Subject: Quadcopter kits for our hire fleet

Hello,

We hire out teaching equipment to colleges. We need a quadcopter kit that students build, program and fly, and that we then take back, repair and send out again. We expect to need 1,000 kits a year. Students land badly, and the price of a kit and its spares matters: this is a middle-range product, not a racing machine.

It should measure 450 mm between opposite motors and weigh no more than 1.25 kg with its battery. It must lift a further 500 g, carried under the body with 100 mm of clear height. With that load we want thrust of at least 1.5 times the weight, and five minutes of hover. It travels built, propellers on, in crates 650 mm square and 220 mm deep inside.

Count on a bad landing putting 45 N upward and 20 N sideways on one foot. Our technicians must be able to change a damaged corner in ten minutes with hand tools. Neither they nor the students may have to solder. Flights are in sports halls and over dry, dusty fields.

It must use the batteries we own: three-cell lithium polymer, 11.1 V, 2,200 mAh, 34 x 103 x 23 mm, 180 g, with XT60 plugs. Students also add a small computer with mounting holes 58 x 49 mm apart, which needs 5 V at 2.5 A, and various sensors and lamps on 5 or 12 V.

The kits will be made by a small plastics and electronics shop. At this number it can pay for moulds but not for press tools, and it has no extraction for carbon dust, so it can't cut or drill carbon fibre.

Please send us a proposal.

Regards,
Fleet manager

## Design

## What the rotors and one foot must bear

At the mass limit the loaded craft weighs 1.25 + 0.5 = 1.75 kg, or 17.2 N. Thrust of 1.5 times that is 25.8 N, so 6.4 N a rotor. I expect 1.1 kg empty, so 1.6 kg and 3.9 N a rotor in loaded hover.

The landing is the worst load on the structure. The foot stands 225 mm from the centre, so 45 N bends the arm's root, and 20 N sideways at floor level twists the arm or bends it further.

## Layout

| Choice | Taken | Alternative, and why it loses |
|---|---|---|
| Propeller | 239 mm | 203 mm. At 1.75 kg the ideal hover power, T^1.5/√(2ρA), is 32 W a rotor against 27 W. At half that efficiency, with 15 W for electronics and 80% of the pack, it flies 4.4 minutes against 5.1 |
| Body | Two plates 38 mm apart | One plate. The landing brings 45 N x 149 mm = 6.7 N m to an arm station, which is 148 MPa in a 2 mm plate with the board's outline, 68 mm wide just inside the station. Two plates take it mainly as push and pull of 6.7 N m / 39.8 mm = 168 N |
| Lower plate | The power board itself | A plain plate with a separate board: one more piece, and more wiring for students |
| Legs | Under the motors | Under the body. The half-stance shrinks from 159 to about 71 mm, so the craft tips sooner, and the legs stand in the payload's room |
| Arms | Carbon tube 16 x 14 mm | Moulded nylon of that section, at about 6 GPa against 70. The lowest mode falls from about 140 Hz to 140 x √(6/70) = 41 Hz, which the rotors cross on the way to hover |

An aluminium tube of the same size is as stiff, but adds about 8 g an arm. Carbon tube comes cut, notched and drilled by its supplier, so the shop makes no carbon dust.

## Four direct-driven rotors

Each propeller sits on its motor's bell, with no reducer. The motor is a 2212 outrunner of 920 rpm/V, which gives 60/(2π x 920) = 0.0104 N m/A.

| | Needed at full throttle | Available |
|---|---|---|
| Torque | 0.10 N m, about 10 A | 0.16 N m at 15 A |
| Speed controller | about 10 A | 20 A |
| Battery plug | 4 x 10.4 + 6 = 48 A | 60 A |

At 8,500 rpm, with a thrust coefficient of 0.092, a rotor gives 0.092 x 1.225 x 142² x 0.239⁴ = 7.4 N. A nearly empty pack lowers this to an estimated 6.4 N. A fresh one starts at 12.6 V, which before sag means up to 4 x 10.4 x (12.6/11.1)² + 6 = 60 A, all that the battery plug bears; the sag has to be measured, and the throttle capped if need be. Thrust pulls the shaft up against a circlip and washer under the lower of two ball bearings, and goes through four M3 screws into the mount. It bends the arm by only 0.06 mm.

Neighbouring discs clear each other by 318 - 239 = 79 mm. The hubs tighten themselves, with right-hand threads on one diagonal and left-hand on the other. Silver and black caps tell them apart.

## Holding a thin tube without drilling it

At the body, each tube lies between two moulded half-shells. Four M3 x 45 screws pass through both plates and both shells. The shells stop 0.3 mm short of the tube's axis, so they never meet, and the screws squeeze the tube. At 400 N a screw and friction of 0.2, the grip is 2 x 0.2 x 1,600 N x 8 mm = 5.1 N m. A dragging foot twists with 20 N x 150 mm = 3.0 N m. Keys in the tube's notches set its angle and back up the friction. Nylon creeps, though: below 3.0/5.1 x 400 = 235 N a screw the keys must help, so the lasting preload and the keys' strength have still to be worked out.

Bending at the shells' outer end is 45 N x 132 mm = 5.9 N m, and a drag along the arm adds 20 N x 150 mm = 3.0 N m. The tube's section modulus is 166 mm³, so it sees 54 MPa.

At the outer end, a slit sleeve in the motor mount takes 51 mm of tube and closes on it with four more M3 screws. The same moulding seats the motor and holds the leg. The leg's end stands on the deck under the motor, so an upward blow doesn't load its cross screw.

## A corner that comes off whole

Motor, speed controller and leg stay with their arm. The controller is tied under the sleeve, in the propeller's downwash; between the plates it would get little air. Three wires run through the tube to one three-pole plug on the board.

To change a corner, the technician pulls that plug, loosens four frame screws and draws the arm out. The plug measures 13.2 mm across its corners and passes the shells' 14 mm opening.

## Pieces and processes

| Piece | Material | Process, and what it asks |
|---|---|---|
| Power board, 1.6 mm | FR4 | Board maker; carries the arm, battery and outlet sockets |
| Top plate, 2 mm | Phenolic laminate | Routed; needs no die |
| 8 arm base shells | PA6-GF30 | Injection moulded; one shape serves above and below |
| 4 motor mounts | PA6-GF30 | Injection moulded with three slides; one cross hole drilled |
| 4 feet | Silicone | Compression moulded; 9.5 mm bore stretched over a 10 mm leg |
| Pads | Rubber, foam | Cut from self-adhesive sheet with a steel-rule die, which is no press tool |
| Arm tubes, legs | Carbon fibre | Bought cut to size |

Motors, balanced propellers, speed controllers, flight controller, receivers, plugs, screw terminals, strap and screws are also bought.

## Power, signals and add-ons

The battery sits on top, held by a strap round the plate's 96 mm waist. Two slots beside the pack offer a second route. Its leads reach a socket at the board's rear, which is the main switch.

The flight controller hangs on foam under the top plate. A seven-way loom brings it supply and the pack's voltage, and takes the motor signals down. The satellite receiver sits on a tongue at the front of the board, clear of the top plate. Flight electronics have their own 5 V converter, so a shorted 5 V add-on can't take it down.

The computer hangs under the board on four holes at 58 x 49 mm. A data cable links it to the flight controller, for the students' own programs; that link is still to be tested. Three outlets give pack voltage, 5 V and 12 V. Each has a lead, packed loose with the kit: the shop solders on its XT30 plug, and its other end is a screw terminal for a lamp or sensor.

## Building it

1. Build each arm: nuts and motor into the mount, the speed controller's leads through the mount and the tube, then tube, clamp screws, leg, foot, speed controller and tie. Rear feet are red, to show which way it faces.
2. Set four shells on the board, lay in the arms and add the upper shells.
3. Plug in the arms and cables, and stick on the satellite receiver.
4. Fit the top plate with its electronics, then sixteen screws and nuts.
5. Strap on the battery. Fit the propellers last.

The shop solders the board's sockets and the lead connectors; students need no soldering iron.

## Check against the brief

| Target | Verdict |
|---|---|
| 450 mm between opposite motors | Met: 2 x 225 mm |
| 1.25 kg with battery | Met by estimate, 1.1 kg; to be weighed |
| 500 g load, thrust 1.5 times weight | To be tested; estimated 4 x 7.4 / 15.7 = 1.9, and 1.6 on a nearly empty pack |
| 5 minutes of loaded hover | To be tested; estimated 5.8 |
| 100 mm clear underneath | Met: 124 mm under the outlets, about 120 under a pin header, and about 104 below a computer on 8 mm spacers, with a 1.5 mm board and sockets 16 mm tall. That computer sets the legs' length of 150 mm: with 140 mm it would have only 94 below it |
| Crate 650 x 650 x 220 mm | Met: 557 mm square, under 208 mm high at the loose battery plug |
| 45 N and 20 N on one foot | To be tested. Tube 54 MPa; estimates are at most 45 MPa in the top plate and 64 MPa at the root of the leg's socket |
| Corner changed in 10 minutes | To be tested |
| No soldering by users | Met for building, repair and add-ons. XT30 plugs have to be soldered to their wires, so the shop does that on the three outlet leads, and lamps and sensors go into their screw terminals |
| Battery and computer fit | Met for the battery's size and plug and the computer's holes; the battery's leads must be at least 95 mm long, which has to be checked on the fleet's packs |
| 5 V at 2.5 A, 12 V outlet | To be tested on the board |
| Dry, dusty fields | To be tested; the motors have only shielded bearings |
| Flights in sports halls, among students | Missed at full throttle: the rotors then turn close to the arm's lowest mode, and the arm has still to be stiffened. The propellers are also bare: the model needs guards that fit the crate, or the buyer must confirm that a net will keep students clear |
| 1,000 a year without press tools | Met: the shells, mounts and feet are moulded, the top plate is routed and the pads are cut with a steel-rule die |
| Middle price | Not costed; the kit and its spares have to be priced before release |

Weak spots, of which I accept all but the first:

- Full throttle turns the rotors at 142 Hz, close to the arm's lowest mode, so long full-throttle runs should be avoided. Hover, at 83 to 102 Hz, should be clear of it, but the 140 Hz assumes a rigid root, so this has to be tested. Advice won't keep a student off full throttle above other people, so this is a need that the design misses. Before release the arm must be stiffened, its root included, until a built one runs up to full throttle well clear of its lowest mode, and hovers clear of it too: there the two blades beat at twice the rotor's speed, 166 to 204 Hz. A mode at 240 Hz would lie between that and the 284 Hz beat of full throttle, and asks at least (240/140)² = 2.9 times the stiffness. On the way up the beat still crosses 240 Hz, at 7,200 rpm and 7.4 x (7,200/8,500)² = 5.3 N a rotor, which is an ordinary climb. The built arm must therefore be held at that speed too. If it shakes there, the mode has to go above 284 Hz, which asks more than (284/140)² = 4.1 times the stiffness. A fresh pack can raise that beat to 284 x 12.6/11.1 = 322 Hz, and the stiffness asked to 5.3 times. The tube's diameter and wall have still to be worked out for it, with the shells, sleeve and plates that hold the tube.
- With the full load and a low pack, the craft is for gentle flying.
- The leg's socket works at about three fifths of what damp nylon bears.
- All four motors at their peak draw 72 A through a 60 A fuse. A time-lag type has to carry that for about a second.
- The power board is structural, so a cracked one means a new board.

The model doesn't yet have the change due before release: its arms are still unstiffened. Nor does it have propeller guards, which are due too unless a net is confirmed. It also leaves out the board's converters, fuses and pin headers, and the three outlet leads, which are packed loose.

design.py (build123d, millimetres) builds the pieces and their assembly, and ends with product, the parts list, where each made piece names the folder of its shop programs. Its other words: bodies: what moves as one, the first standing still; joins: how the copies of a body hold; joints: a tree, each at 0 in the pose drawn; cables: drawn only; order: each copy with the way it comes from, and how far; show: about six seconds of the product at work; slack: loose by nature, but captive; in_place: wound, tied or threaded where it sits; carries: the load of its use; yearly: how many are made in a year; spec: the ratings, loads, sizes and flows of such a product; drives: what moves each axis; tools: tool points with their payload; balances: it walks, flies, swims or balances. Part 1 of 2:

FILE: design.py
"""450 mm X quadcopter kit. The board's tongue is the front and points to -y."""
import math

from build123d import *

# ---- layout
WHEELBASE = 450
REACH = WHEELBASE / 2
ARMS = (225, 315, 45, 135)  # front right, front left, rear left, rear right
ROTORS = ("front right", "front left", "rear left", "rear right")
MOTOR_NUMBERS = (1, 3, 2, 4)  # the flight controller's output for each arm, in the quad X order of ArduPilot and PX4
BLADE_ANGLES = (131, 49, 124, 52)
ARM_Z = 150
PLATE_GAP = 38
DRAFT, CORE_DRAFT, SHUT_OFF_DRAFT = 1, 0.6, 3
CORE_SLOPE = math.tan(math.radians(CORE_DRAFT))
M3, M3_CLEAR, M3_CORED = 3, 3.2, 3.3
HEAD_D, HEAD_H, NUT_AF, NUT_H, LOCK_NUT_H = 5.5, 3, 5.5, 2.4, 4

# ---- plates and their arm stations; a station's x runs out along its arm
BODY_HALF, BODY_CORNER = 71, 20
STATION_X, STATION_PITCH = 76.25, (11.5, 22)
WINDOW, WINDOW_R = (10, 8.4), 1.2
PLATE_T, PLATE_R = 2, 3
PLATE_SIDE = [(BODY_HALF, 45), (53, 28), (48, 14)]  # from a lobe in to the waist
WAIST = PLATE_SIDE[-1][0]
STRAP_SLOT, STRAP_SLOT_X = (3, 40), 17  # beside the pack: a second way for the strap
PLATE_Z = ARM_Z + PLATE_GAP / 2
BOARD_T, BOARD_R = 1.6, 1
BOARD_TOP = ARM_Z - PLATE_GAP / 2
BOARD_Z = BOARD_TOP - BOARD_T
TONGUE_HALF, TONGUE_END, TONGUE_ROOT = 24, -117, 10
# A Raspberry Pi hangs face down on 8 mm spacers at its own 58 x 49 holes; a 40-way ribbon lead joins it to the pin header beside them
COMPUTER_HOLES = [(x, y) for x in (21.5, -36.5) for y in (18, 67)]
BOARD_HOLES = {  # diameter: places, for add-ons and their leads
    6: [(17, -79.5), (-17, -79.5)],
    3: [(68, 34), (68, -34), (-68, 34), (-68, -34), (18, -70), (-18, -70), (17, -103), (-17, -103), (21.5, -18.5), (-36.5, -18.5)],
    2.7: [*COMPUTER_HOLES, (32, 19), (30.5, 67), (-20, 24), (-20, 52), (0, -79), (0, -97), (9, -88), (-9, -88)],
    2.2: [(20.5, -45), (-20.5, -45), (20.5, -53), (-20.5, -53), (20.5, -61), (-20.5, -61), (-58, 3), (-63, -3), (-37, 3), (-42, -3)],
}

# ---- sockets on the board
MR30_X, MR30_PITCH, MR30_HOLE, MR30_BODY = 59, 3.5, 1.9, (5.4, 12)  # Amass MR30: minus, signal, plus
MR30_H, MR30_PLUG_H, MR30_DEEP = 8, 6, 5
XT60_AT, XT60_PITCH, XT60_HOLE, XT60_BODY = (0, 56.5), 7.2, 2.7, (15.6, 8.2)  # Amass XT60
XT60_NOSE, XT60_GRIP, XT60_MOUTH = 7.5, 8, 16.4
PLUG_TIGHT = 0.04  # a plug's nose is this much larger than its socket
XT60_TABS, XT60_TAB = [(6.75, 6), (-6.75, 6)], (0.6, 1.7)  # slots for the tabs that take the push of plugging in
XT30_X, XT30_YS, XT30_PITCH, XT30_HOLE = 58.5, (18, 3, -12), 5, 1.9  # Amass XT30: pack voltage, 5 V, 12 V
XT30_PEGS, XT30_PEG = [(5, 5.5), (5, -5.5)], 1
PH_PITCH, PH_HOLE, PH_H = 2, 0.75, 6  # JST PH
LOOM_AT, LOOM_WAYS, DATA_AT, DATA_WAYS = (27, -49), 7, (32.6, -47), 6
TOP_HEADER, BOTTOM_HEADER, SENSOR_HEADER, HEADER_PITCH = (0, -33), (28, 7), (-9, 44.5), 2.54

# ---- arm tube and leg: stock roll-wrapped carbon tube, 70 GPa, which its supplier cuts, notches and drills
# On a rigid root an arm's lowest mode is about 140 Hz; the rotors hover at 83 Hz, and at 102 with the payload.
TUBE_D, TUBE_BORE, TUBE_L, TUBE_X = 16, 14, 137, 68
NOTCH_W, NOTCH_L = 4, 5  # clocks the tube at each end
KEY_W, KEY_L = 3.8, 2.5
LEG_D, LEG_BORE, LEG_L = 10, 8, 150  # leaves 104 mm clear below a computer under the board
FOOT_D, FOOT_H, FOOT_BORE, FOOT_FLOOR = 15, 19, 9.5, 2  # stretched over the leg

# ---- arm base shell; z = 0 is the tube's axis
SHELL_X0, SHELL_X1, SHELL_W, SHELL_WALL = 66.5, 86, 29, 2
SHELL_SEAM = 0.3  # each shell stops short of the axis, so that the screws squeeze the tube
GROOVE_W, GROOVE_Y, GROOVE_OPEN = 4, 9, 4
COLLAR = [(SHELL_X1 - 1, 13.5), (87.5, 13), (91, 10.3), (93, 10)]  # x, radius
RIB_T, RIB_TOP = 1.6, 16.5
SHELL_POCKETS, POCKET_W = [(71.6, 2.2), (STATION_X, 3.6), (82.2, 4.2)], 14.6  # x, length; the ribs between them bear on the tube

# ---- motor mount; the origin is where the motor's axis meets the tube's
SEAT_D, SEAT_HALF, SEAT_LOW, SEAT_RIM, DECK_T, DECK_HOLE = 40, 5, 3.6, 2.5, 3, 7
VENT_R, VENT_W, VENT_ARC, SEAT_EDGE = 14.8, 4, 34, 0.8
SLEEVE_D, SLEEVE_X0, SLEEVE_X1 = 22, -71, -19
BAND_D, BAND_W, BAND_XS = 21.4, 4, (-50, -40)  # two grooves for cable ties
SLIT, SLIT_END = 1, -17
LANDS, LAND_H = [(0, 10), (60, 2), (120, 2)], 0.2  # angle from the slits, width; the wide ones back the ears
EAR_D, EAR_XS, EAR_Y, RAIL_Y = 8.4, (-60, -30), 13, 14
EAR_FLARE, EAR_BLEND, EAR_EDGE, SPOT_FACE = 16, 3.5, 0.6, 6  # the flanks flare to this width at the tube's axis
EAR_LOW = 6.5  # deeper than the upper ear, so that the nut's pocket clears the sleeve's wall
NUT_POCKET_AF, NUT_POCKET_H = 5.6, 2.5
KEEL_W, KEEL_Z, KEEL_WALL, KEEL_COVE = 13, -12.5, 2, 4
WELL_X, WELL_W, RAIL_INSIDE = -12, 20, 11.5
SOCKET_D, SOCKET_END, SOCKET_TAPER, SOCKET_SLIT, SOCKET_FLAT = 17.4, -15, 4, 4, 6.5
SOCKET_ROOT = 3  # the radius that blends the jaws into the deck, inside the rim
SOCKET_BORE, SOCKET_LEAD, SOCKET_LANDS = 10.1, 0.4, [(25, 1.6), (-25, 1.6)]  # over straight lands behind the cross screw's head and nut, which close them on the leg
HEAD_ROOM, CROSS_Z, CROSS_ANGLE = 5.7, -9, 45
DECK_Z = SEAT_HALF - DECK_T
TUBE_END = TUBE_X + TUBE_L - REACH
LEG_CROSS = LEG_L - DECK_Z + CROSS_Z

# ---- motor, 2212 outrunner; z = 0 is its mounting face
MOTOR_D, MOTOR_H, MOTOR_PAIRS = 28, 24, (16, 19)  # M3 on the 16 x 19 cross of 22 mm motors
MOTOR_BASE_H, CAN_Z0, CAN_Z1, CAN_BORE = 4.4, 4.8, 19, 26
STATOR_D, STATOR_H, STATOR_Z, SLOTS, POLES = 22, 12, 6.2, 12, 14
TOOTH_W, YOKE_D, POST_D, AIR_GAP = 1.5, 12.4, 9.6, 0.25
SHAFT_D, BEARING_D, BEARING_W, BEARING_ZS = 3.17, 8, 4, (0.8, 14.2)
CLIP_GROOVE, CLIP_T, WASHER_T = 2.3, 0.6, 0.5
NOSE_D, NOSE_AF, NOSE_SHOULDER, NOSE_THREAD, M6 = 7.9, 6.9, 7, 7, 6  # M6 self-tightening propeller nose
GRUB_Z = 20.4
MOTOR_Z = ARM_Z + SEAT_HALF
MOTOR_HOLES = [(side * pair / 2 * math.cos(math.radians(angle)), side * pair / 2 * math.sin(math.radians(angle)))
               for pair, angle in zip(MOTOR_PAIRS, (CROSS_ANGLE - 90, CROSS_ANGLE)) for side in (1, -1)]

# ---- propeller, the standard self-tightening 9450; z = 0 is the shoulder of the motor's nose
HUB_D, HUB_Z0, HUB_Z1, HUB_BORE = 16, -6, 2.5, 8.1
SPIGOT_D, INSERT_AF, INSERT_H, INSERT_WAIST = 12.2, 8, 6, 7.4
CAP_D, CAP_H, CAP_BAND = 15.4, 7, 1
CAP_BORE, CAP_DEEP, CAP_TIP_D, CAP_TIP_DEEP = 12.4, 3.8, 8, 5
BLADE = [  # radius, y of leading and trailing edge, z of leading and trailing edge, thickness
    (5, 4.6, -4.8, 0.4, -3.4, 5.2), (10, 6.0, -7.4, 0.8, -4.3, 3.4), (16, 7.7, -11.4, 1.2, -5.6, 2.6),
    (22, 9.1, -15.8, 1.6, -7.0, 2.4), (27, 10.1, -19.0, 1.8, -8.0, 2.3), (32, 10.6, -20.3, 2.0, -8.3, 2.2),
    (38, 10.4, -19.5, 2.1, -7.4, 2.1), (46, 9.8, -17.6, 2.2, -5.8, 2.0), (56, 9.1, -15.3, 2.2, -4.2, 1.8),
    (68, 8.2, -12.8, 2.2, -2.7, 1.6), (80, 7.4, -10.7, 2.2, -1.6, 1.4), (92, 6.6, -8.8, 2.1, -0.8, 1.2),
    (103, 5.8, -7.1, 2.0, -0.2, 1.1), (111, 5.3, -5.9, 1.9, 0.2, 1.0), (116, 4.9, -5.1, 1.9, 0.4, 0.9),
    (119.5, 4.0, -4.2, 1.8, 0.6, 0.9),
]
CAMBER, EDGE_T = 0.045, 0.5
PROP_Z = MOTOR_Z + MOTOR_H + NOSE_SHOULDER

# ---- bought electrics and their pads
ESC_ROWS = [(-77, 17, -1, -5.2), (-72, 21, 0, -9), (-63, 22, 0, -9), (-58, 23, 0, -6), (-40, 23, 0, -6), (-35, 20, -1, -5.2)]  # x, width, top, bottom
ESC_BOARD, ESC_MID, ESC_R, SHRINK_T = (-74, -37), -3.1, 2, 0.4
BULLET_D, BULLET_PIN, BULLET_DEEP = 5, 3.5, 6  # 3.5 mm bullet connectors in their sleeves
BULLET_XS, PHASE_PITCH = (-34, -25, -20.5), 5.5  # the socket's back, its mouth, the plug's back
TIE_X, TIE_W, TIE_T = BAND_XS[0], 3.6, 1.2
BATTERY, BATTERY_R, BATTERY_PAD = (34, 103, 23), 2.5, (30, 90, 1)  # pad
BOOT, BOOT_AT = (10, 12, 12), (15, 53.5, 19.5)
BATTERY_Z = PLATE_Z + PLATE_T + BATTERY_PAD[2]
STRAP_W, STRAP_T, STRAP_Y, STRAP_ARCH, STRAP_END = 20, 1.5, 2, 36, 20
PILOT, PILOT_Y, PILOT_PAD = (39, 39, 12), -50, (30, 30, 3)  # pad
PILOT_PORTS = {"serial": (-7, -1, 4), "satellite": (7.5, -1, 6), "loom": (10, 1, LOOM_WAYS), "sensors": (-2, 1, 4), "radio": (-12, 1, 3)}  # x, front or rear face, ways
GPS_PORT, RADIO_PORT = (0, 1, PILOT_PORTS["satellite"][2]), (PILOT_PORTS["radio"][0], -1, PILOT_PORTS["radio"][2])
GH_PITCH, GH_PLUG, GH_DEEP, GH_LATCH = 1.25, (5.7, 2.9), 3.5, (2.4, 1.25)  # JST GH: a plug's length and height, how far it enters, its latch's width and height
GH_SOCKET, GH_WALL, GH_FLOOR, GH_PLAY = (4.05, 4.25), 1, 0.5, 0.2  # its socket's depth and height, and the play round that in a case
XH_PITCH = 2.5  # JST XH
PILOT_Z = PLATE_Z - PILOT_PAD[2] - PILOT[2]
GPS, GPS_Y, GPS_GROOVE_PITCH, TAPE = (30, 32, 12), -94, 7, (26, 20, 1)
GPS_Z = BOARD_TOP + TAPE[2]
RADIO, RADIO_Y = (41, 22, 11), 40
RADIO_Z = PLATE_Z - TAPE[2] - RADIO[2]
CASE_WALL, CASE_SEAM, PAD_R = 1, 0.3, 2
LEAD_CENTRE, LEAD_TILT, LEAD_LEAN, LEAD_TURN = Vector(-85, 76, 133), 123, -25, 105  # the pack's lead bends as if about one point to bring its plug into the socket
BALANCE_AT, BALANCE_WAY = Vector(21, 61, 194), Vector(0.8, 0.55, 0.25).normalized()

BOTTOM = (Align.CENTER, Align.CENTER, Align.MIN)
TOP = (Align.CENTER, Align.CENTER, Align.MAX)


def turned(x, y, angle):
    c, s = math.cos(math.radians(angle)), math.sin(math.radians(angle))
    return x * c - y * s, x * s + y * c


def row_of(count, pitch):
    return [(k - (count - 1) / 2) * pitch for k in range(count)]


def drafted(sketch, z, amount, angle=DRAFT):
    """The sketch raised from height z by amount, up or down, its walls leaning in by the angle (out, if it is negative)."""
    way, prisms = (0, 0, math.copysign(1, amount)), []
    for area in (Pos(0, 0, z) * sketch).faces():
        with BuildPart() as prism:
            extrude(area, amount=abs(amount), dir=way)
            draft([face for face in prism.faces() if abs(face.normal_at().Z) < 0.5], Plane((0, 0, z), z_dir=way), angle)
        prisms += prism.solids()
    return Part(prisms)


STATION_SCREWS = [(STATION_X + i * STATION_PITCH[0] / 2, j * STATION_PITCH[1] / 2) for i in (-1, 1) for j in (-1, 1)]
FRAME_SCREWS = [turned(x, y, angle) for angle in ARMS for x, y in STATION_SCREWS]
EARS = [(x, side * EAR_Y) for x in EAR_XS for side in (1, -1)]
CUT_CORNER = [(BODY_HALF - BODY_CORNER, BODY_HALF), (BODY_HALF, BODY_HALF - BODY_CORNER)]
PLATE_QUARTER = CUT_CORNER + PLATE_SIDE
PLATE_RIGHT = PLATE_QUARTER + [(x, -y) for x, y in PLATE_QUARTER[::-1]]
PLATE_OUTLINE = PLATE_RIGHT + [(-x, y) for x, y in PLATE_RIGHT[::-1]]  # clockwise
BOARD_RIGHT = CUT_CORNER + [(x, -y) for x, y in CUT_CORNER[::-1]] + [(TONGUE_HALF + TONGUE_ROOT, -BODY_HALF), (TONGUE_HALF, -BODY_HALF - TONGUE_ROOT), (TONGUE_HALF, TONGUE_END)]
BOARD_OUTLINE = BOARD_RIGHT + [(-x, y) for x, y in BOARD_RIGHT[::-1]]
LEAD_HOLES = [
    *[(MR30_HOLE, turned(MR30_X, k * MR30_PITCH, angle)) for angle in ARMS for k in (-1, 0, 1)],
    *[(XT60_HOLE, (XT60_AT[0] + side * XT60_PITCH / 2, XT60_AT[1])) for side in (1, -1)],
    *[(XT30_HOLE, (XT30_X, y + side * XT30_PITCH / 2)) for y in XT30_YS for side in (1, -1)],
    *[(XT30_PEG, (XT30_X + dx, y + dy)) for y in XT30_YS for dx, dy in XT30_PEGS],
    *[(PH_HOLE, (x, y + along)) for (x, y), ways in ((LOOM_AT, LOOM_WAYS), (DATA_AT, DATA_WAYS)) for along in row_of(ways, PH_PITCH)],
]


# ================================================================ plates
def station_openings():
    """The window and the four screw holes of every arm station."""
    with BuildSketch() as openings:
        with PolarLocations(STATION_X, 4, 45):
            RectangleRounded(*WINDOW, WINDOW_R)
        with Locations(*FRAME_SCREWS):
            Circle(M3_CLEAR / 2)
    return openings.sketch


def make_top_plate():
    openings = station_openings()
    with BuildPart() as plate:
        with BuildSketch() as outline:
            Polygon(*PLATE_OUTLINE[::-1], align=None)
            fillet(outline.vertices(), PLATE_R)
            add(openings, mode=Mode.SUBTRACT)
            with GridLocations(2 * STRAP_SLOT_X, 0, 2, 1):
                SlotOverall(STRAP_SLOT[1], STRAP_SLOT[0], rotation=90, mode=Mode.SUBTRACT)
        extrude(amount=PLATE_T)
    return plate.part


def make_power_board():
    openings = station_openings()
    with BuildPart() as board:
        with BuildSketch() as outline:
            Polygon(*BOARD_OUTLINE[::-1], align=None)
            fillet(outline.vertices(), BOARD_R)
            add(openings, mode=Mode.SUBTRACT)
            for d, places in BOARD_HOLES.items():
                with Locations(*places):
                    Circle(d / 2, mode=Mode.SUBTRACT)
            for d, place in LEAD_HOLES:
                with Locations(place):
                    Circle(d / 2, mode=Mode.SUBTRACT)
            with Locations(XT60_AT), Locations(*XT60_TABS):
                SlotOverall(XT60_TAB[1], XT60_TAB[0], rotation=90, mode=Mode.SUBTRACT)
        extrude(amount=BOARD_T)
    return board.part


def pad(size):
    with BuildPart() as sheet:
        with BuildSketch():
            RectangleRounded(size[0], size[1], PAD_R)
        extrude(amount=size[2])
    return sheet.part


def make_battery_pad():
    return pad(BATTERY_PAD)


def make_damping_pad():
    return pad(PILOT_PAD)


def make_foam_tape():
    return pad(TAPE)


# ================================================================ arm
def shell_hollow():
    """Tube seat, stop, key, pockets, side openings and screw holes of a shell: all that its core forms."""
    with BuildSketch() as pocket:
        for x, length in SHELL_POCKETS:
            with Locations((x, 0)):
                RectangleRounded(length, POCKET_W, 0.8)
    with BuildSketch() as opening:
        with Locations((STATION_X, 0)):
            Rectangle(GROOVE_W - 0.4, 2 * GROOVE_Y + 1)
    with BuildPart() as hollow:
        with BuildSketch():
            Polygon((SHELL_X0 - 2, 0), (COLLAR[-1][0] + 2, 0), (COLLAR[-1][0] + 2, TUBE_D / 2), (TUBE_X, TUBE_D / 2), (TUBE_X, TUBE_BORE / 2), (SHELL_X0 - 2, TUBE_BORE / 2), align=None)
        revolve(axis=Axis.X)
        with Locations((TUBE_X, 0, TUBE_BORE / 2)):
            Box(KEY_L, KEY_W, 2, align=(Align.MIN, Align.CENTER, Align.MIN), mode=Mode.SUBTRACT)  # key for the tube's notch
        add(drafted(pocket.sketch, 0, PLATE_GAP / 2 - SHELL_WALL))
        add(drafted(opening.sketch, 0, GROOVE_OPEN, SHUT_OFF_DRAFT))
        with Locations(*[(x, y, 0) for x, y in STATION_SCREWS]):
            Cone(M3_CORED / 2 + PLATE_GAP / 2 * CORE_SLOPE, M3_CORED / 2, PLATE_GAP / 2, align=BOTTOM)
    return hollow.part


def make_arm_base_shell():
    height = PLATE_GAP / 2 - SHELL_SEAM
    with BuildSketch() as plan:
        with Locations(((SHELL_X0 + SHELL_X1) / 2, 0)):
            Rectangle(SHELL_X1 - SHELL_X0, SHELL_W)
        with Locations(*[(STATION_X, side * (GROOVE_Y + SHELL_W / 2)) for side in (1, -1)]):
            Rectangle(GROOVE_W, SHELL_W, mode=Mode.SUBTRACT)  # groove between the pillars
        fillet([v for v in plan.vertices() if abs(v.Y) > GROOVE_Y + 1], 1)
    with BuildSketch() as collar_plan:
        with Locations((COLLAR[-1][0], 0)):
            Rectangle(SHELL_W, 2 * SHELL_W, align=(Align.MAX, Align.CENTER))
    with BuildSketch() as boss:  # locates in a plate's window
        with Locations((STATION_X, 0)):
            RectangleRounded(WINDOW[0] - 0.3, WINDOW[1] - 0.3, WINDOW_R)
    with BuildPart() as shell:
        with BuildSketch():
            Polygon((COLLAR[0][0], 0), (COLLAR[-1][0], 0), *COLLAR[::-1], align=None)
        revolve(axis=Axis.X)
        with BuildSketch(Plane.XZ):  # rib from the face down to the collar
            Polygon((COLLAR[0][0], TUBE_D / 2), (COLLAR[2][0] + 0.5, TUBE_D / 2), (COLLAR[2][0] + 0.5, COLLAR[2][1]), (COLLAR[0][0], RIB_TOP), align=None)
        extrude(amount=RIB_T / 2, both=True)
        add(drafted(collar_plan.sketch, SHELL_SEAM, height), mode=Mode.INTERSECT)
        add(drafted(plan.sketch, SHELL_SEAM, height, 0.7))
        add(drafted(boss.sketch, PLATE_GAP / 2, BOARD_T - 0.1, 5))
        add(shell_hollow(), mode=Mode.SUBTRACT)
    return shell.part


def make_arm_tube():
    with BuildPart() as tube:
        with BuildSketch(Plane.YZ):
            Circle(TUBE_D / 2)
            Circle(TUBE_BORE / 2, mode=Mode.SUBTRACT)
        extrude(amount=TUBE_L)
        with BuildSketch():
            with Locations((0, 0), (TUBE_L, 0)):
                SlotOverall(2 * NOTCH_L, NOTCH_W)
        extrude(amount=TUBE_D, both=True, mode=Mode.SUBTRACT)
    return tube.part


def seat_outline(inset=0.0):
    """The round motor seat and the rails that run from it to the outer ears."""
    r, rail = SEAT_D / 2 - inset, RAIL_Y - inset
    angle = math.degrees(math.atan2(rail, EAR_XS[1]) - math.acos(r / math.hypot(EAR_XS[1], rail)))
    x, y = turned(r, 0, angle)
    with BuildSketch() as outline:
        with BuildLine():
            Polyline((x, y), (EAR_XS[1], rail), (EAR_XS[1], -rail), (x, -y))
            ThreePointArc((x, -y), (r, 0), (x, y))
        make_face()
    return outline.sketch


def mount_underside():
    """The room under the deck, before the leg socket stands in it."""
    with BuildSketch() as plan:
        add(seat_outline(SEAT_RIM))
        with Locations((SLEEVE_X1, 0)):
            Rectangle(SEAT_D, SEAT_D, align=(Align.MAX, Align.CENTER), mode=Mode.SUBTRACT)
        for side in (1, -1):  # the rails thicken where the slits end
            corners = [(SLEEVE_X1, side * RAIL_INSIDE), (WELL_X - 2, side * RAIL_INSIDE), (WELL_X + 4, side * SEAT_D / 2), (SLEEVE_X1, side * SEAT_D / 2)]
            Polygon(*corners[::side], align=None, mode=Mode.SUBTRACT)
    return drafted(plan.sketch, DECK_Z, SOCKET_END - DECK_Z - 1, -DRAFT)


def lands(bore, rows, turn=0):
    """Pairs of straight lands (angle, width) that stand in a drafted bore; their flanks are radial, and leave no feather edge."""
    with BuildSketch() as area:
        for angle, wide in rows:
            flank = math.tan(math.asin(wide / bore))
            with PolarLocations(0, 2, angle + turn):
                Polygon((1, -flank), (bore, -bore * flank), (bore, bore * flank), (1, flank), align=None)
        Circle(bore / 2, mode=Mode.SUBTRACT)
    return area.sketch


def mount_bore():
    """Tube seat with its lead-in, stop and keys."""
    root = TUBE_D / 2 + LAND_H
    mouth, grip = root + (TUBE_END - SLEEVE_X0) * CORE_SLOPE, lands(TUBE_D, LANDS)
    with BuildPart() as bore:
        with BuildSketch():
            Polygon((SLEEVE_X0 - 1, 0), (SLEEVE_X1 + 0.5, 0), (SLEEVE_X1 + 0.5, TUBE_BORE / 2), (TUBE_END, TUBE_BORE / 2), (TUBE_END, root), (SLEEVE_X0 - 1, mouth), align=None)
        revolve(axis=Axis.X)
        with BuildSketch(Plane.YZ.offset(SLEEVE_X0 - 1)):  # straight lands in the drafted bore grip the tube
            add(grip)
        extrude(amount=TUBE_END - SLEEVE_X0 + 1, mode=Mode.SUBTRACT)
        with BuildSketch():
            Polygon((SLEEVE_X0 - 1, 0), (SLEEVE_X0 + 2, 0), (SLEEVE_X0 + 2, TUBE_D / 2 - 0.2), (SLEEVE_X0 - 1, mouth + 0.5), align=None)
        revolve(axis=Axis.X)
        with Locations(*[(TUBE_END, 0, side * (TUBE_BORE / 2 + 1)) for side in (1, -1)]):
            Box(KEY_L, KEY_W, 2, align=(Align.MAX, Align.CENTER, Align.CENTER), mode=Mode.SUBTRACT)  # keys for the tube's notch
    return bore.part


def mount_slit(side):
    """One side's clamping slit, a slim wedge."""
    inner, outer = TUBE_BORE / 2 - 1, SEAT_D / 2
    mouth = SLIT / 2 + (outer - inner) * CORE_SLOPE
    with BuildPart() as slit:
        with BuildSketch(Plane.YZ.offset(SLEEVE_X0)):
            Polygon((side * inner, -SLIT / 2), (side * outer, -mouth), (side * outer, mouth), (side * inner, SLIT / 2), align=None)
        extrude(amount=SLIT_END - SLEEVE_X0, dir=(1, 0, 0))
    return slit.part


def leg_socket():
    """Two jaws under the deck; their slit and flats give way to the heads of the motor screws."""
    depth = SOCKET_END - DECK_Z
    with BuildSketch() as reliefs:
        Rectangle(SOCKET_SLIT, 2 * SOCKET_D, rotation=CROSS_ANGLE)
        with Locations(*MOTOR_HOLES[:2]):
            Circle(HEAD_ROOM / 2)
        with PolarLocations(SOCKET_FLAT, 2, CROSS_ANGLE):
            Rectangle(SOCKET_D, HEAD_ROOM, align=(Align.MIN, Align.CENTER))  # seats for the cross screw's head and nut
    root, grip = SOCKET_BORE / 2 + 0.05, lands(SOCKET_BORE, SOCKET_LANDS, CROSS_ANGLE)
    with BuildPart() as bore:  # moulded to size; the leg stops on the deck
        with Locations((0, 0, DECK_Z)):
            Cone(root - depth * CORE_SLOPE, root, -depth, align=TOP)
        with BuildSketch(Plane.XY.offset(DECK_Z)):
            add(grip)
        extrude(amount=depth, mode=Mode.SUBTRACT)
        with Locations((0, 0, SOCKET_END)):
            Cone(SOCKET_BORE / 2 + SOCKET_LEAD, SOCKET_BORE / 2 - SOCKET_LEAD, 3 * SOCKET_LEAD, align=BOTTOM)
    with BuildPart() as socket:
        with BuildSketch(Plane.XZ) as section:
            r, foot = SOCKET_D / 2, SOCKET_D / 2 + SOCKET_ROOT
            Polygon((0, SOCKET_END), (r + depth * math.tan(math.radians(SOCKET_TAPER)), SOCKET_END), (r, DECK_Z), (foot, DECK_Z), (foot, SEAT_HALF), (0, SEAT_HALF), align=None)
            fillet(section.vertices().sort_by_distance((r, DECK_Z))[0], SOCKET_ROOT)
        revolve(axis=Axis.Z)
        add(drafted(reliefs.sketch, DECK_Z, depth, -CORE_DRAFT), mode=Mode.SUBTRACT)
        add(bore.part, mode=Mode.SUBTRACT)
    return socket.part


def keel():
    """The flat under the sleeve that the speed controller is tied to."""
    start = SLEEVE_X0 + 2
    with BuildSketch() as plan:
        with Locations((start, 0)):
            Rectangle(SLEEVE_X1 + 1 - start, KEEL_W, align=(Align.MIN, Align.CENTER))
    with BuildSketch() as pocket:
        with Locations(((start + SLEEVE_X1) / 2, 0)):
            RectangleRounded(SLEEVE_X1 - start - 2 * KEEL_WALL, KEEL_W - 2 * KEEL_WALL, 1)
    with BuildSketch(Plane.YZ.offset(start + 0.5)) as coves:  # blend its flanks into the sleeve
        Circle(SLEEVE_D / 2 - 0.05)
        Rectangle(KEEL_W - 0.5, -KEEL_Z, align=(Align.CENTER, Align.MAX))
        fillet([v for v in coves.vertices() if KEEL_Z + 1 < v.Y < -1], KEEL_COVE)
        Rectangle(KEEL_W + KEEL_COVE / 2, -KEEL_Z - 1, align=(Align.CENTER, Align.MAX), mode=Mode.INTERSECT)
    with BuildPart() as part:
        add(drafted(plan.sketch, 0, KEEL_Z))
        extrude(coves.sketch, amount=SLEEVE_X1 - start)
        add(drafted(pocket.sketch, KEEL_Z, -KEEL_Z / 2), mode=Mode.SUBTRACT)
    return part.part


def mount_sleeve():
    """The sleeve with its four ears, which are blended into it all round, and its grooves."""
    r, groove = SLEEVE_D / 2, BAND_D / 2
    pair = band([(0, -EAR_Y, EAR_D / 2), (0, 0, EAR_FLARE / 2), (0, EAR_Y, EAR_D / 2), (0, 0, EAR_FLARE / 2)], 0)
    with BuildSketch() as plan:
        with Locations(*[(x, 0) for x in EAR_XS]):
            add(pair)
    with BuildPart() as ears:
        for height in (SEAT_HALF, -EAR_LOW):
            add(drafted(plan.sketch, 0, height))
        levels = ears.edges().group_by(Axis.Z)
        fillet(levels[0] + levels[-1], EAR_EDGE)
    with BuildPart() as sleeve:
        with BuildSketch(Plane((SLEEVE_X0, 0, 0), (0, 0, -1), (1, 0, 0))):
            Circle(r)
        extrude(amount=SLEEVE_X1 + 1 - SLEEVE_X0)
        fillet(sleeve.edges().sort_by(Axis.X)[0], 1.5)
        add(ears.part)
        fillet(sleeve.edges(Select.NEW).filter_by(lambda edge: abs(edge.center().Y) > TUBE_D / 2), EAR_BLEND)
        with BuildSketch():
            with Locations(*[(x, groove) for x in BAND_XS]):
                Polygon((-BAND_W / 2, 0), (BAND_W / 2, 0), (BAND_W / 2 + 1, 1.5), (-BAND_W / 2 - 1, 1.5), align=None)
        revolve(axis=Axis.X, mode=Mode.SUBTRACT)
    return sleeve.part


def make_motor_mount(drilled=True):
    r, sleeve = SLEEVE_D / 2, mount_sleeve()
    with BuildSketch() as openings:  # well for the leads, and vents round the motor
        with Locations((SLEEVE_X1, 0)):
            Rectangle(WELL_X - SLEEVE_X1, WELL_W, align=(Align.MIN, Align.CENTER))
        for angle in (-90, 0, 90):
            SlotArc(Edge.make_circle(VENT_R, start_angle=angle - VENT_ARC / 2, end_angle=angle + VENT_ARC / 2), VENT_W)
    with BuildSketch() as heads:
        with Locations(*EARS):
            Circle(SPOT_FACE / 2)
    with BuildSketch() as nuts:
        with Locations(*EARS):
            RegularPolygon(NUT_POCKET_AF / 2, 6, major_radius=False)
    with BuildPart() as seat:
        for height in (SEAT_HALF, -SEAT_LOW):
            with BuildPart():
                add(drafted(seat_outline(), 0, height))
                chamfer([edge for edge in edges() if abs(edge.center().Z - height) < 0.01], SEAT_EDGE / 2)
    with BuildPart() as mount:
        add(sleeve)
        add(seat.part)
        add(keel())
        add(mount_underside(), mode=Mode.SUBTRACT)
        add(leg_socket())
        add(drafted(openings.sketch, DECK_Z, r, -DRAFT), mode=Mode.SUBTRACT)
        add([mount_bore(), mount_slit(1), mount_slit(-1)], mode=Mode.SUBTRACT)
        with BuildSketch(Plane.XY.offset(DECK_Z)):
            Circle(DECK_HOLE / 2)
            with Locations(*MOTOR_HOLES):
                Circle(M3_CORED / 2)
        extrude(amount=DECK_T, mode=Mode.SUBTRACT)
        with Locations(*[(x, y, 0) for x, y in EARS]):
            Cylinder(M3_CORED / 2, 2 * EAR_LOW, mode=Mode.SUBTRACT)
        add(drafted(heads.sketch, SEAT_HALF, r, -DRAFT), mode=Mode.SUBTRACT)
        add(drafted(nuts.sketch, NUT_POCKET_H - EAR_LOW, -r, -DRAFT), mode=Mode.SUBTRACT)
        if drilled:
            with Locations(Pos(0, 0, CROSS_Z) * Rot(0, 0, CROSS_ANGLE) * Rot(0, 90, 0)):
                Cylinder(M3_CLEAR / 2, SOCKET_D, mode=Mode.SUBTRACT)
    return mount.part


def make_leg():
    with BuildPart() as leg:
        with BuildSketch():
            Circle(LEG_D / 2)
            Circle(LEG_BORE / 2, mode=Mode.SUBTRACT)
        extrude(amount=LEG_L)
        with Locations((0, 0, LEG_CROSS)):
            Cylinder(M3_CLEAR / 2, 2 * LEG_D, rotation=(0, 90, 0), mode=Mode.SUBTRACT)
    return leg.part


def make_foot():
    with BuildPart() as foot:
        Cylinder(FOOT_D / 2, FOOT_H, align=BOTTOM)
        fillet(foot.edges().filter_by(GeomType.CIRCLE).sort_by(Axis.Z)[0], 1.2)
        with Locations((0, 0, FOOT_FLOOR)):
            Cylinder(FOOT_BORE / 2, FOOT_H, align=BOTTOM, mode=Mode.SUBTRACT)
        fillet(foot.edges().group_by(Axis.Z)[-1], 0.5)
    return foot.part


# ================================================================ propeller, bought balanced as one unit
def camber_point(row, along):
    """The middle of a blade's section, at a share of the chord from the leading edge."""
    r, y0, y1, z0, z1, _ = row
    return Vector(r, y0 + (y1 - y0) * along, z0 + (z1 - z0) * along + 4 * CAMBER * (y0 - y1) * along * (1 - along))


def blade_section(row):
    """An aerofoil with a round nose and a land at its trailing edge."""
    shares = (0.008, 0.035, 0.12, 0.3, 0.5, 0.75, 1)
    half = [Vector(0, 0, (EDGE_T * math.tanh(8 * math.sqrt(s)) + (row[5] - EDGE_T) * 2.6 * math.sqrt(s) * (1 - s)) / 2) for s in shares]
    upper = [camber_point(row, s) + h for s, h in zip(shares, half)]
    lower = [camber_point(row, s) - h for s, h in zip(shares, half)]
    steps = [math.sqrt(s) for s in shares]
    skin = Edge.make_spline([*upper[::-1], camber_point(row, 0), *lower], parameters=[*[-s for s in steps[::-1]], 0, *steps])
    return Face(Wire([skin, Edge.make_line(lower[-1], upper[-1])]))


def make_hub_insert():
    with BuildPart() as insert:
        with BuildSketch():
            RegularPolygon(INSERT_AF / 2, 6, major_radius=False)
        extrude(amount=INSERT_H)
        with BuildSketch(Plane.XY.offset(INSERT_H / 2)):  # the groove that the hub locks into
            Circle(INSERT_AF)
            Circle(INSERT_WAIST / 2, mode=Mode.SUBTRACT)
        extrude(amount=0.75, both=True, mode=Mode.SUBTRACT)
        Cylinder(M6 / 2, 3 * INSERT_H, mode=Mode.SUBTRACT)
    return insert.part


def make_propeller_ccw():
    insert, sections = make_hub_insert(), [blade_section(row) for row in BLADE]
    with BuildPart() as blade:
        loft(sections)
    with BuildPart() as propeller:
        with BuildSketch(Plane.XZ) as hub:
            Polygon((HUB_BORE / 2 + 0.1, HUB_Z0), (HUB_D / 2, HUB_Z0), (HUB_D / 2, HUB_Z1), (SPIGOT_D / 2, HUB_Z1), (SPIGOT_D / 2, INSERT_H - 0.3), (SPIGOT_D / 2 - 0.3, INSERT_H),
                    (INSERT_WAIST / 2 - 0.3, INSERT_H), (INSERT_WAIST / 2 - 0.3, 0), (HUB_BORE / 2, 0), align=None)
            fillet(hub.vertices().group_by(Axis.Y)[0].sort_by(Axis.X)[-1], 1.5)
        revolve(axis=Axis.Z)
        with PolarLocations(0, 2):
            add(blade.part)
        add(insert, mode=Mode.SUBTRACT)
    return propeller.part


def make_propeller_cw():
    return mirror(make_propeller_ccw(), about=Plane.XZ)


CAP_R = CAP_H - CAP_BAND
CAP_FLAT = CAP_D / 2 - CAP_R


def make_propeller_cap():
    with BuildPart() as cap:
        with BuildSketch(Plane.XZ):
            with BuildLine():
                Polyline((CAP_FLAT, CAP_H), (0, CAP_H), (0, CAP_TIP_DEEP), (CAP_TIP_D / 2, CAP_TIP_DEEP), (CAP_TIP_D / 2, CAP_DEEP), (CAP_BORE / 2, CAP_DEEP),
                         (CAP_BORE / 2, 0.3), (CAP_BORE / 2 + 0.3, 0), (CAP_D / 2, 0), (CAP_D / 2, CAP_BAND))
                RadiusArc((CAP_D / 2, CAP_BAND), (CAP_FLAT, CAP_H), -CAP_R)
            make_face()
        revolve(axis=Axis.Z)
    return cap.part


# ================================================================ motor, bought as one unit
def ring(outside, bore, z0, z1):
    with BuildPart() as part:
        with BuildSketch(Plane.XY.offset(z0)):
            Circle(outside / 2)
            Circle(bore / 2, mode=Mode.SUBTRACT)
        extrude(amount=z1 - z0)
    return part.part


def make_motor_base():
    with BuildPart() as base:
        Cylinder(MOTOR_D / 2, MOTOR_BASE_H, align=BOTTOM)
        fillet(base.edges().filter_by(GeomType.CIRCLE).sort_by(Axis.Z)[0], 1.5)
        with BuildSketch():  # air inlets; the leads leave by the one toward the arm
            with PolarLocations(MOTOR_D / 2, 4):
                SlotOverall(15, 6.6)
        extrude(amount=MOTOR_BASE_H - 1.2, mode=Mode.SUBTRACT)
        with BuildSketch():
            with PolarLocations(MOTOR_D / 2, 4):
                SlotOverall(15, 6.6)
            Circle(MOTOR_D / 2 - 1.5, mode=Mode.INTERSECT)
        extrude(amount=MOTOR_BASE_H, mode=Mode.SUBTRACT)
        Cylinder(POST_D / 2, STATOR_Z + STATOR_H, align=BOTTOM)  # bearing tube
        Cylinder(BEARING_D / 2 - 0.7, MOTOR_H, align=BOTTOM, mode=Mode.SUBTRACT)
        Cylinder(BEARING_D / 2, BEARING_ZS[0] + BEARING_W, align=BOTTOM, mode=Mode.SUBTRACT)
        with Locations((0, 0, BEARING_ZS[1])):
            Cylinder(BEARING_D / 2, MOTOR_H, align=BOTTOM, mode=Mode.SUBTRACT)
        with Locations(*MOTOR_HOLES):
            Cylinder(M3 / 2, MOTOR_BASE_H, align=BOTTOM, mode=Mode.SUBTRACT)
    return base.part


def make_motor_stator():
    with BuildPart() as stator:
        with BuildSketch(Plane.XY.offset(STATOR_Z)):
            Circle(STATOR_D / 2)
            Circle(STATOR_D / 2 - 0.7, mode=Mode.SUBTRACT)
            with PolarLocations(STATOR_D / 2, SLOTS, 180 / SLOTS):
                Rectangle(3, 1.4, mode=Mode.SUBTRACT)  # slot openings between the tooth tips
            with PolarLocations(0, SLOTS):
                Rectangle(STATOR_D / 2 - 0.3, TOOTH_W, align=(Align.MIN, Align.CENTER))
            Circle(YOKE_D / 2)
            Circle(POST_D / 2, mode=Mode.SUBTRACT)
        extrude(amount=STATOR_H)
    return stator.part


def make_motor_windings():
    r0, r1, proud = YOKE_D / 2 + 0.2, STATOR_D / 2 - 1.1, 1.4
    with BuildPart() as coil:
        for r, wide in ((r0, 3.1), (r1, 4.8)):
            with BuildSketch(Plane.YZ.offset(r)):
                with Locations((0, STATOR_Z + STATOR_H / 2)):
                    RectangleRounded(wide, STATOR_H + 2 * proud, 1.4)
        loft()
        with Locations((0, 0, STATOR_Z)):
            Box(STATOR_D, TOOTH_W, STATOR_H, align=BOTTOM, mode=Mode.SUBTRACT)
    links = ring(2 * r0 + 1.6, 2 * r0 - 1, STATOR_Z - 1.1, STATOR_Z - 0.2)  # wire from coil to coil
    with BuildPart() as windings:
        add(links)
        with PolarLocations(0, SLOTS):
            add(coil.part)
    return windings.part


def make_motor_bearing():
    with BuildPart() as bearing:
        add(ring(BEARING_D, SHAFT_D + 0.04, 0, BEARING_W))
        for z in (0, BEARING_W - 0.3):
            add(ring(BEARING_D - 1.4, SHAFT_D + 1.3, z, z + 0.3), mode=Mode.SUBTRACT)  # shields
    return bearing.part


def make_motor_can():
    return ring(MOTOR_D, CAN_BORE, CAN_Z0, CAN_Z1)


def make_motor_magnet():
    with BuildPart() as magnet:
        with BuildSketch(Plane.XY.offset(STATOR_Z)):
            Circle(CAN_BORE / 2)
            Circle(STATOR_D / 2 + AIR_GAP, mode=Mode.SUBTRACT)
            Rectangle(MOTOR_D, 4.2, align=(Align.MIN, Align.CENTER), mode=Mode.INTERSECT)
        extrude(amount=STATOR_H)
    return magnet.part


def make_motor_cap():
    r, top, foot = MOTOR_D / 2, MOTOR_H + NOSE_SHOULDER, BEARING_ZS[1] + BEARING_W
    with BuildPart() as cap:
        with BuildSketch(Plane.XZ):
            Polygon((SHAFT_D / 2, foot), (2.2, foot), (2.2, foot + 0.5), (4.8, foot + 0.5), (4.8, MOTOR_H - 2.2), (r - 3.5, MOTOR_H - 2.2), (r - 2, CAN_Z1 + 1.2), (r - 2, foot + 0.1),
                    (CAN_BORE / 2, foot + 0.1), (CAN_BORE / 2, CAN_Z1), (r, CAN_Z1), (r, MOTOR_H - 2.5), (r - 1.8, MOTOR_H), (NOSE_D / 2, MOTOR_H), (NOSE_D / 2, top),
                    (M6 / 2, top), (M6 / 2, top + NOSE_THREAD - 0.5), (M6 / 2 - 0.5, top + NOSE_THREAD), (0, top + NOSE_THREAD), (0, top - 2), (SHAFT_D / 2, top - 2), align=None)
        revolve(axis=Axis.Z)
        with BuildSketch(Plane.XY.offset(CAN_Z1 + 1.4)) as vents:  # five windows between the spokes
            with PolarLocations(0, 5):
                Polygon((5.2, 1.9), (5.2, -1.9), (r + 1, -7.2), (r + 1, 7.2), align=None)
            fillet([v for v in vents.vertices() if math.hypot(v.X, v.Y) < r / 2], 2.5)
        extrude(amount=MOTOR_H, mode=Mode.SUBTRACT)
        with Locations(*[(0, side * (NOSE_AF / 2 + 1), MOTOR_H + 2) for side in (1, -1)]):
            Box(NOSE_D, 2, NOSE_SHOULDER - 2, align=BOTTOM, mode=Mode.SUBTRACT)  # spanner flats
        with BuildSketch(Plane.YZ):
            with Locations((0, GRUB_Z)):
                Circle(1)
        extrude(amount=5, mode=Mode.SUBTRACT)
    return cap.part


def make_motor_grub_screw():
    with BuildPart() as grub:
        with BuildSketch(Plane.YZ.offset(SHAFT_D / 2)):
            with Locations((0, GRUB_Z)):
                Circle(1)
        extrude(amount=3)
    return grub.part


def make_motor_shaft():
    groove = BEARING_ZS[0] - WASHER_T - CLIP_T
    with BuildPart() as shaft:
        with Locations((0, 0, groove - 1)):
            Cylinder(SHAFT_D / 2, MOTOR_H + NOSE_SHOULDER - 1 - groove, align=BOTTOM)
        add(ring(BEARING_D, CLIP_GROOVE, groove, groove + CLIP_T), mode=Mode.SUBTRACT)
    return shaft.part


def make_motor_washer():
    return ring(4.4, SHAFT_D, BEARING_ZS[0] - WASHER_T, BEARING_ZS[0])


def make_motor_circlip():
    z = BEARING_ZS[0] - WASHER_T - CLIP_T
    with BuildPart() as clip:
        add(ring(6, CLIP_GROOVE, z, z + CLIP_T))
        Box(6, CLIP_GROOVE - 0.4, 4, align=(Align.MIN, Align.CENTER, Align.CENTER), mode=Mode.SUBTRACT)
    return clip.part


# ================================================================ other bought units
def make_controller_sleeve():
    with BuildPart() as sleeve:
        for wall, mode in ((0, Mode.ADD), (SHRINK_T, Mode.SUBTRACT)):
            for x, wide, top, bottom in ESC_ROWS:
                with BuildSketch(Plane.YZ.offset(x)):
                    with Locations((0, (top + bottom) / 2)):
                        RectangleRounded(wide - 2 * wall, top - bottom - 2 * wall, ESC_R - wall)
            loft(ruled=True, mode=mode)
    return sleeve.part


def make_controller_board():
    (x0, _, top, bottom), x1 = ESC_ROWS[3], ESC_ROWS[4][0]
    with BuildPart() as board:
        with Locations((sum(ESC_BOARD) / 2, 0, ESC_MID)):
            Box(ESC_BOARD[1] - ESC_BOARD[0], 17, 1.2)
        with Locations(((x0 + x1) / 2, 0, bottom + SHRINK_T)):
            Box(x1 - x0 - 2, 18, 0.8, align=BOTTOM)  # heat plate
            with GridLocations(5.5, 9, 3, 2):
                Box(5, 6, 2.2, align=BOTTOM)  # the six switches of the bridge
        with Locations(((x0 + x1) / 2, 0, top - SHRINK_T)):
            with GridLocations(9, 0, 2, 1):
                Box(7, 7, 2.4, align=TOP)  # processor and 5 V regulator
        with Locations((-67.5, 0, -4.6)):
            Cylinder(3.8, 16, rotation=(90, 0, 0))  # supply capacitor
    return board.part


def make_phase_socket():
    with BuildPart() as socket:
        with BuildSketch(Plane.YZ.offset(BULLET_XS[0])):
            Circle(BULLET_D / 2)
        extrude(amount=BULLET_XS[1] - BULLET_XS[0])
        chamfer(socket.edges().sort_by(Axis.X)[0], 0.6)
        with BuildSketch(Plane.YZ.offset(ESC_BOARD[1])):  # the cup, soldered to the speed controller's phase pad
            Circle(1.5)
        extrude(amount=BULLET_XS[0] - ESC_BOARD[1])
        with BuildSketch(Plane.YZ.offset(BULLET_XS[1])):
            Circle(BULLET_PIN / 2)
        extrude(amount=-BULLET_DEEP - 0.5, mode=Mode.SUBTRACT)
    return socket.part


def make_phase_plug():
    with BuildPart() as plug:
        with BuildSketch(Plane.YZ.offset(BULLET_XS[1])):
            Circle(BULLET_D / 2)
        extrude(amount=BULLET_XS[2] - BULLET_XS[1])
        with BuildSketch(Plane.YZ.offset(BULLET_XS[1])):
            Circle((BULLET_PIN + PLUG_TIGHT) / 2)
        extrude(amount=-BULLET_DEEP)
        ends = plug.edges().filter_by(GeomType.CIRCLE).sort_by(Axis.X)
        chamfer([ends[0], ends[-1]], 0.8)
    return plug.part


def band(wheels, grow):
    """The area inside a band drawn round circles (x, y, radius), listed anticlockwise."""
    ends = []
    for (x0, y0, r0), (x1, y1, r1) in zip(wheels, wheels[1:] + wheels[:1]):
        angle = math.degrees(math.atan2(y1 - y0, x1 - x0) - math.acos((r0 - r1) / math.hypot(x1 - x0, y1 - y0)))
        ends += [Vector(x, y) + Vector(*turned(r + grow, 0, angle)) for x, y, r in ((x0, y0, r0), (x1, y1, r1))]
    with BuildSketch() as area:
        with BuildLine():
            for k, (_, _, r) in enumerate(wheels):
                Line(ends[2 * k], ends[2 * k + 1])
                if r + grow:
                    TangentArc(ends[2 * k - 1], ends[2 * k], tangent=ends[2 * k - 1] - ends[2 * k - 2])
        make_face()
    return area.sketch


def cable_tie(head_angle):
    """Drawn tight round the mount's waist and the speed controller; the head's angle is from the top."""
    _, wide, top, bottom = ESC_ROWS[3]
    y, high, low = wide / 2 - ESC_R, KEEL_Z + top - ESC_R, KEEL_Z + bottom + ESC_R
    wheels = [(0, 0, BAND_D / 2), (-y, high, ESC_R), (-y, low, ESC_R), (y, low, ESC_R), (y, high, ESC_R)]
    outside, inside = band(wheels, TIE_T), band(wheels, 0)
    with BuildPart() as tie:
        with BuildSketch(Plane.YZ):
            add(outside)
            add(inside, mode=Mode.SUBTRACT)
        extrude(amount=TIE_W / 2, both=True)
        with BuildSketch(Plane(Rot(-head_angle, 0, 0) * Pos(0, 0, BAND_D / 2 + 0.5))):
            RectangleRounded(6, 6.4, 1.2)
        extrude(amount=4.4)
        with Locations(Rot(-head_angle, 0, 0) * Pos(0, 0, BAND_D / 2 + 4)):
            Box(TIE_W, TIE_T, 3, align=BOTTOM)  # the cut tail
    return tie.part


def make_cable_tie():
    return cable_tie(25)


def make_cable_tie_side():
    return cable_tie(80)


def make_battery():
    with BuildPart() as boot:  # the wrapped corner where the leads leave
        with Locations(BOOT_AT):
            Box(*BOOT, align=TOP)
        fillet(boot.edges(), BATTERY_R - 0.5)
    with BuildPart() as battery:
        Box(*BATTERY, align=BOTTOM)
        fillet(battery.edges(), BATTERY_R)
        add(boot.part)
    return battery.part


STRAP_WHEELS = [(WAIST, 0, 0), (WAIST, PLATE_T, 0),
                *[(side * (BATTERY[0] / 2 - BATTERY_R), BATTERY_Z - PLATE_Z + BATTERY[2] - BATTERY_R, BATTERY_R) for side in (1, -1)],
                (-WAIST, PLATE_T, 0), (-WAIST, 0, 0)]


def make_strap_ring():
    slope = math.degrees(math.atan2(BATTERY_Z - PLATE_Z + BATTERY[2] - PLATE_T, WAIST - BATTERY[0] / 2))
    with BuildPart() as buckle:
        with BuildSketch(Plane(Pos(WAIST, 0, PLATE_T) * Rot(0, slope, 0) * Pos(-4, 0, 1.5 * STRAP_T))):
            RectangleRounded(9, STRAP_W + 5, 3)
            RectangleRounded(5, STRAP_W + 1, 1, mode=Mode.SUBTRACT)
        extrude(amount=1, both=True)
        fillet(buckle.edges().filter_by(lambda e: e.length != 2 and abs(e.length - 2) > 1e-6), 0.8)
    return buckle.part


def make_strap():
    x, z, r = STRAP_WHEELS[2]
    arch = [*STRAP_WHEELS[:2], (0, z - math.sqrt((STRAP_ARCH - r + 0.5) ** 2 - x ** 2), STRAP_ARCH), *STRAP_WHEELS[4:]]
    buckle = make_strap_ring()
    inside, outside, under, over = band(STRAP_WHEELS, 0), band(STRAP_WHEELS, STRAP_T), band(arch, STRAP_T), band(arch, 2.3 * STRAP_T)
    with BuildPart() as strap:
        with BuildSketch(Plane.XZ):
            add(over)  # the tail, turned back through the ring and pressed on to the hooks
            add(under, mode=Mode.SUBTRACT)
            with Locations((0, PLATE_T + 2)):
                Rectangle(4 * WAIST, WAIST, align=(Align.CENTER, Align.MAX), mode=Mode.SUBTRACT)
            add(outside)
            add(inside, mode=Mode.SUBTRACT)
            with Locations((WAIST + STRAP_T / 2, PLATE_T / 2)):
                Rectangle(STRAP_T, STRAP_END, align=(Align.MIN, Align.MAX))  # the end below the ring hangs free
        extrude(amount=STRAP_W / 2, both=True)
        add(buckle, mode=Mode.SUBTRACT)
    return strap.part


def gh_width(ways):
    """Of a JST GH plug: 5 mm with three ways, 10 with seven."""
    return (ways + 1) * GH_PITCH


def port_place(size, port):
    """The middle of a socket's mouth on a case's face; the plug comes from -y."""
    x, face, _ = port
    return Pos(x, face * size[1] / 2, size[2] / 2) * Rot(0, 0, 90 + 90 * face)


def gh_socket(ways):
    """A JST GH side-entry socket; the slot for the latch lets the plug in one way up only."""
    with BuildPart() as socket:
        with Locations((0, 0, -GH_PLUG[1] / 2 - GH_FLOOR)):
            Box(gh_width(ways) + 2 * GH_WALL, *GH_SOCKET, align=(Align.CENTER, Align.MIN, Align.MIN))
        Box(gh_width(ways), 2 * GH_DEEP, GH_PLUG[1], mode=Mode.SUBTRACT)
        Box(GH_LATCH[0] + GH_PLAY, 2 * GH_DEEP, GH_SOCKET[1], align=BOTTOM, mode=Mode.SUBTRACT)
    return socket.part

def case(size, corner, ports, seam=0.4):
    """A thin closed case with a seam at a share of its height, and an opening for each port."""
    with BuildPart() as shell:
        with BuildSketch():
            RectangleRounded(size[0], size[1], corner)
        extrude(amount=size[2])
        chamfer(shell.edges().group_by(Axis.Z)[-1] + shell.edges().group_by(Axis.Z)[0], 0.7)
        with BuildSketch(Plane.XY.offset(CASE_WALL)):
            RectangleRounded(size[0] - 2 * CASE_WALL, size[1] - 2 * CASE_WALL, corner - CASE_WALL)
        extrude(amount=size[2] - 2 * CASE_WALL, mode=Mode.SUBTRACT)
        with BuildSketch(Plane.XY.offset(size[2] * seam)):
            RectangleRounded(size[0] + 1, size[1] + 1, corner)
            RectangleRounded(size[0] - 2 * CASE_SEAM, size[1] - 2 * CASE_SEAM, corner - CASE_SEAM, mode=Mode.SUBTRACT)
        extrude(amount=CASE_SEAM, mode=Mode.SUBTRACT)
        for port in ports:
            with Locations(port_place(size, port) * Pos(0, 0, -GH_PLUG[1] / 2 - GH_FLOOR)):
                Box(gh_width(port[2]) + 2 * GH_WALL + GH_PLAY, 4 * CASE_WALL, GH_SOCKET[1] + GH_PLAY, align=BOTTOM, mode=Mode.SUBTRACT)
    return shell.part


def case_board(size, corner, ports, chips):
    """The board in such a case, with its sockets and its chips (x, y, width, height)"""
    z = size[2] / 2 - GH_PLUG[1] / 2 - GH_FLOOR
    sockets = [port_place(size, port) * gh_socket(port[2]) for port in ports]
    with BuildPart() as board:
        with BuildSketch(Plane.XY.offset(z)):
            RectangleRounded(size[0] - 2 * CASE_WALL, size[1] - 2 * CASE_WALL, corner - CASE_WALL)
        extrude(amount=-1)
        add(sockets)
        for x, y, wide, high in chips:
            with Locations((x, y, z)):
                Box(wide, wide, high, align=BOTTOM)
    return board.part


def make_flight_controller():
    return case(PILOT, 3, PILOT_PORTS.values())


def make_flight_controller_board():  # processor, inertial sensor and barometer
    return case_board(PILOT, 3, PILOT_PORTS.values(), [(-5, 0, 14, 1.4), (9, 5, 4, 1), (9, -5, 5, 1.2)])


def make_satellite_receiver():
    shell = case(GPS, 3, [GPS_PORT])
    with BuildPart() as receiver:
        add(shell)
        with BuildSketch(Plane.XY.offset(GPS[2])):  # slanting grooves in the lid
            with GridLocations(GPS_GROOVE_PITCH, 0, 7, 1):
                Rectangle(0.8, 2 * GPS[1], rotation=-45)
            Rectangle(GPS[0] - 4, GPS[1] - 4, mode=Mode.INTERSECT)
        extrude(amount=-CASE_SEAM, mode=Mode.SUBTRACT)
    return receiver.part


def make_satellite_board():  # ceramic aerial and compass
    return case_board(GPS, 3, [GPS_PORT], [(0, -3, 18, 4), (10, 11, 3, 1)])


def make_radio_receiver():
    return case(RADIO, 2, [RADIO_PORT])


def make_radio_board():
    return case_board(RADIO, 2, [RADIO_PORT], [(6, 0, 10, 2)])


def gh_plug(ways):
    """JST GH; y = 0 is the case's face, and the wires leave toward -y."""
    with BuildPart() as plug:
        with Locations((0, GH_DEEP, 0)):
            Box(gh_width(ways) + PLUG_TIGHT, *GH_PLUG, align=(Align.CENTER, Align.MAX, Align.CENTER))
        chamfer(plug.edges().group_by(Axis.Y)[-1], 0.3)
        with BuildSketch(Plane.YZ):  # the latch rises to its thumb pad
            with Locations((0, GH_PLUG[1] / 2)):
                Polygon((GH_DEEP - GH_PLUG[0], 0), (GH_DEEP - 0.5, 0), (GH_DEEP - 1, GH_LATCH[1] / 2), (GH_DEEP - GH_PLUG[0], GH_LATCH[1]), align=None)
        extrude(amount=GH_LATCH[0] / 2, both=True)
    return plug.part


def make_signal_plug():
    return gh_plug(LOOM_WAYS)


def make_satellite_plug():
    return gh_plug(GPS_PORT[2])


def make_bus_plug():
    return gh_plug(PILOT_PORTS["serial"][2])


def make_radio_plug():
    return gh_plug(RADIO_PORT[2])


def ph_socket(ways):
    with BuildPart() as socket:
        Box(4.5, (ways + 1) * PH_PITCH, PH_H, align=BOTTOM)
        with Locations((0, 0, 1.5)):
            Box(3.3, ways * PH_PITCH + 0.8, PH_H, align=BOTTOM, mode=Mode.SUBTRACT)
        with GridLocations(0, PH_PITCH, 1, ways):
            Cylinder(PH_HOLE / 2 - 0.08, 3.2, align=TOP)
    return socket.part


def ph_plug(ways):
    with BuildPart() as plug:
        with Locations((0, 0, 1.5)):
            Box(3.3 + PLUG_TIGHT, ways * PH_PITCH + 0.8 + PLUG_TIGHT, PH_H - 1.5, align=BOTTOM)
        with Locations((0, 0, PH_H)):
            Box(4.5, (ways + 1) * PH_PITCH, 2, align=BOTTOM)
    return plug.part


def make_loom_socket():
    return ph_socket(LOOM_WAYS)


def make_loom_plug():
    return ph_plug(LOOM_WAYS)


def make_data_socket():
    return ph_socket(DATA_WAYS)


def make_data_plug():
    return ph_plug(DATA_WAYS)


def keyed(size, inset=0.0):
    """The outline of an XT or MR plug: two corners are cut off, so that it goes in one way only."""
    with BuildSketch() as outline:
        Rectangle(size[0] - 2 * inset, size[1] - 2 * inset)
        chamfer(outline.vertices().group_by(Axis.X if size[0] > size[1] else Axis.Y)[-1], (min(size) - 2 * inset) * 0.3)
    return outline.sketch


def make_arm_socket():
    outside, mouth = keyed(MR30_BODY), keyed(MR30_BODY, 0.7)
    with BuildPart() as socket:
        extrude(outside, amount=MR30_H)
        with BuildSketch(Plane.XY.offset(MR30_H)):
            add(mouth)
        extrude(amount=-MR30_DEEP, mode=Mode.SUBTRACT)
        with GridLocations(0, MR30_PITCH, 1, 3):
            Cylinder(MR30_HOLE / 2 - 0.1, 3, align=TOP)
    return socket.part


def make_arm_plug():
    outside, nose = keyed(MR30_BODY), keyed(MR30_BODY, 0.7 - PLUG_TIGHT / 2)
    with BuildPart() as plug:
        extrude(outside, amount=MR30_PLUG_H)
        extrude(nose, amount=-MR30_DEEP)
    return plug.part


def make_battery_socket():
    """Lies on the board with its mouth toward +y; the origin is between its pins."""
    outside, mouth, mid = keyed(XT60_BODY), keyed(XT60_BODY, 1), XT60_BODY[1] / 2
    with BuildPart() as socket:
        with BuildSketch(Plane((0, XT60_MOUTH, mid), (-1, 0, 0), (0, 1, 0))):
            add(outside)
        extrude(amount=-14.2)
        with BuildSketch(Plane((0, XT60_MOUTH, mid), (-1, 0, 0), (0, 1, 0))):
            add(mouth)
        extrude(amount=-XT60_NOSE - 0.5, mode=Mode.SUBTRACT)
        with GridLocations(XT60_PITCH, 0, 2, 1):
            with Locations((0, 0, mid + 1.2)):
                Cylinder(XT60_HOLE / 2 - 0.1, mid + 4.4, align=TOP)
                with Locations((0, 1.5, 0)):
                    Box(2, 3, 2.4, align=TOP)
        with Locations(*[(x, y, mid) for x, y in XT60_TABS]):
            Box(XT60_TAB[0] - 0.2, XT60_TAB[1] - 0.6, mid + 2.5, align=TOP)
    return socket.part
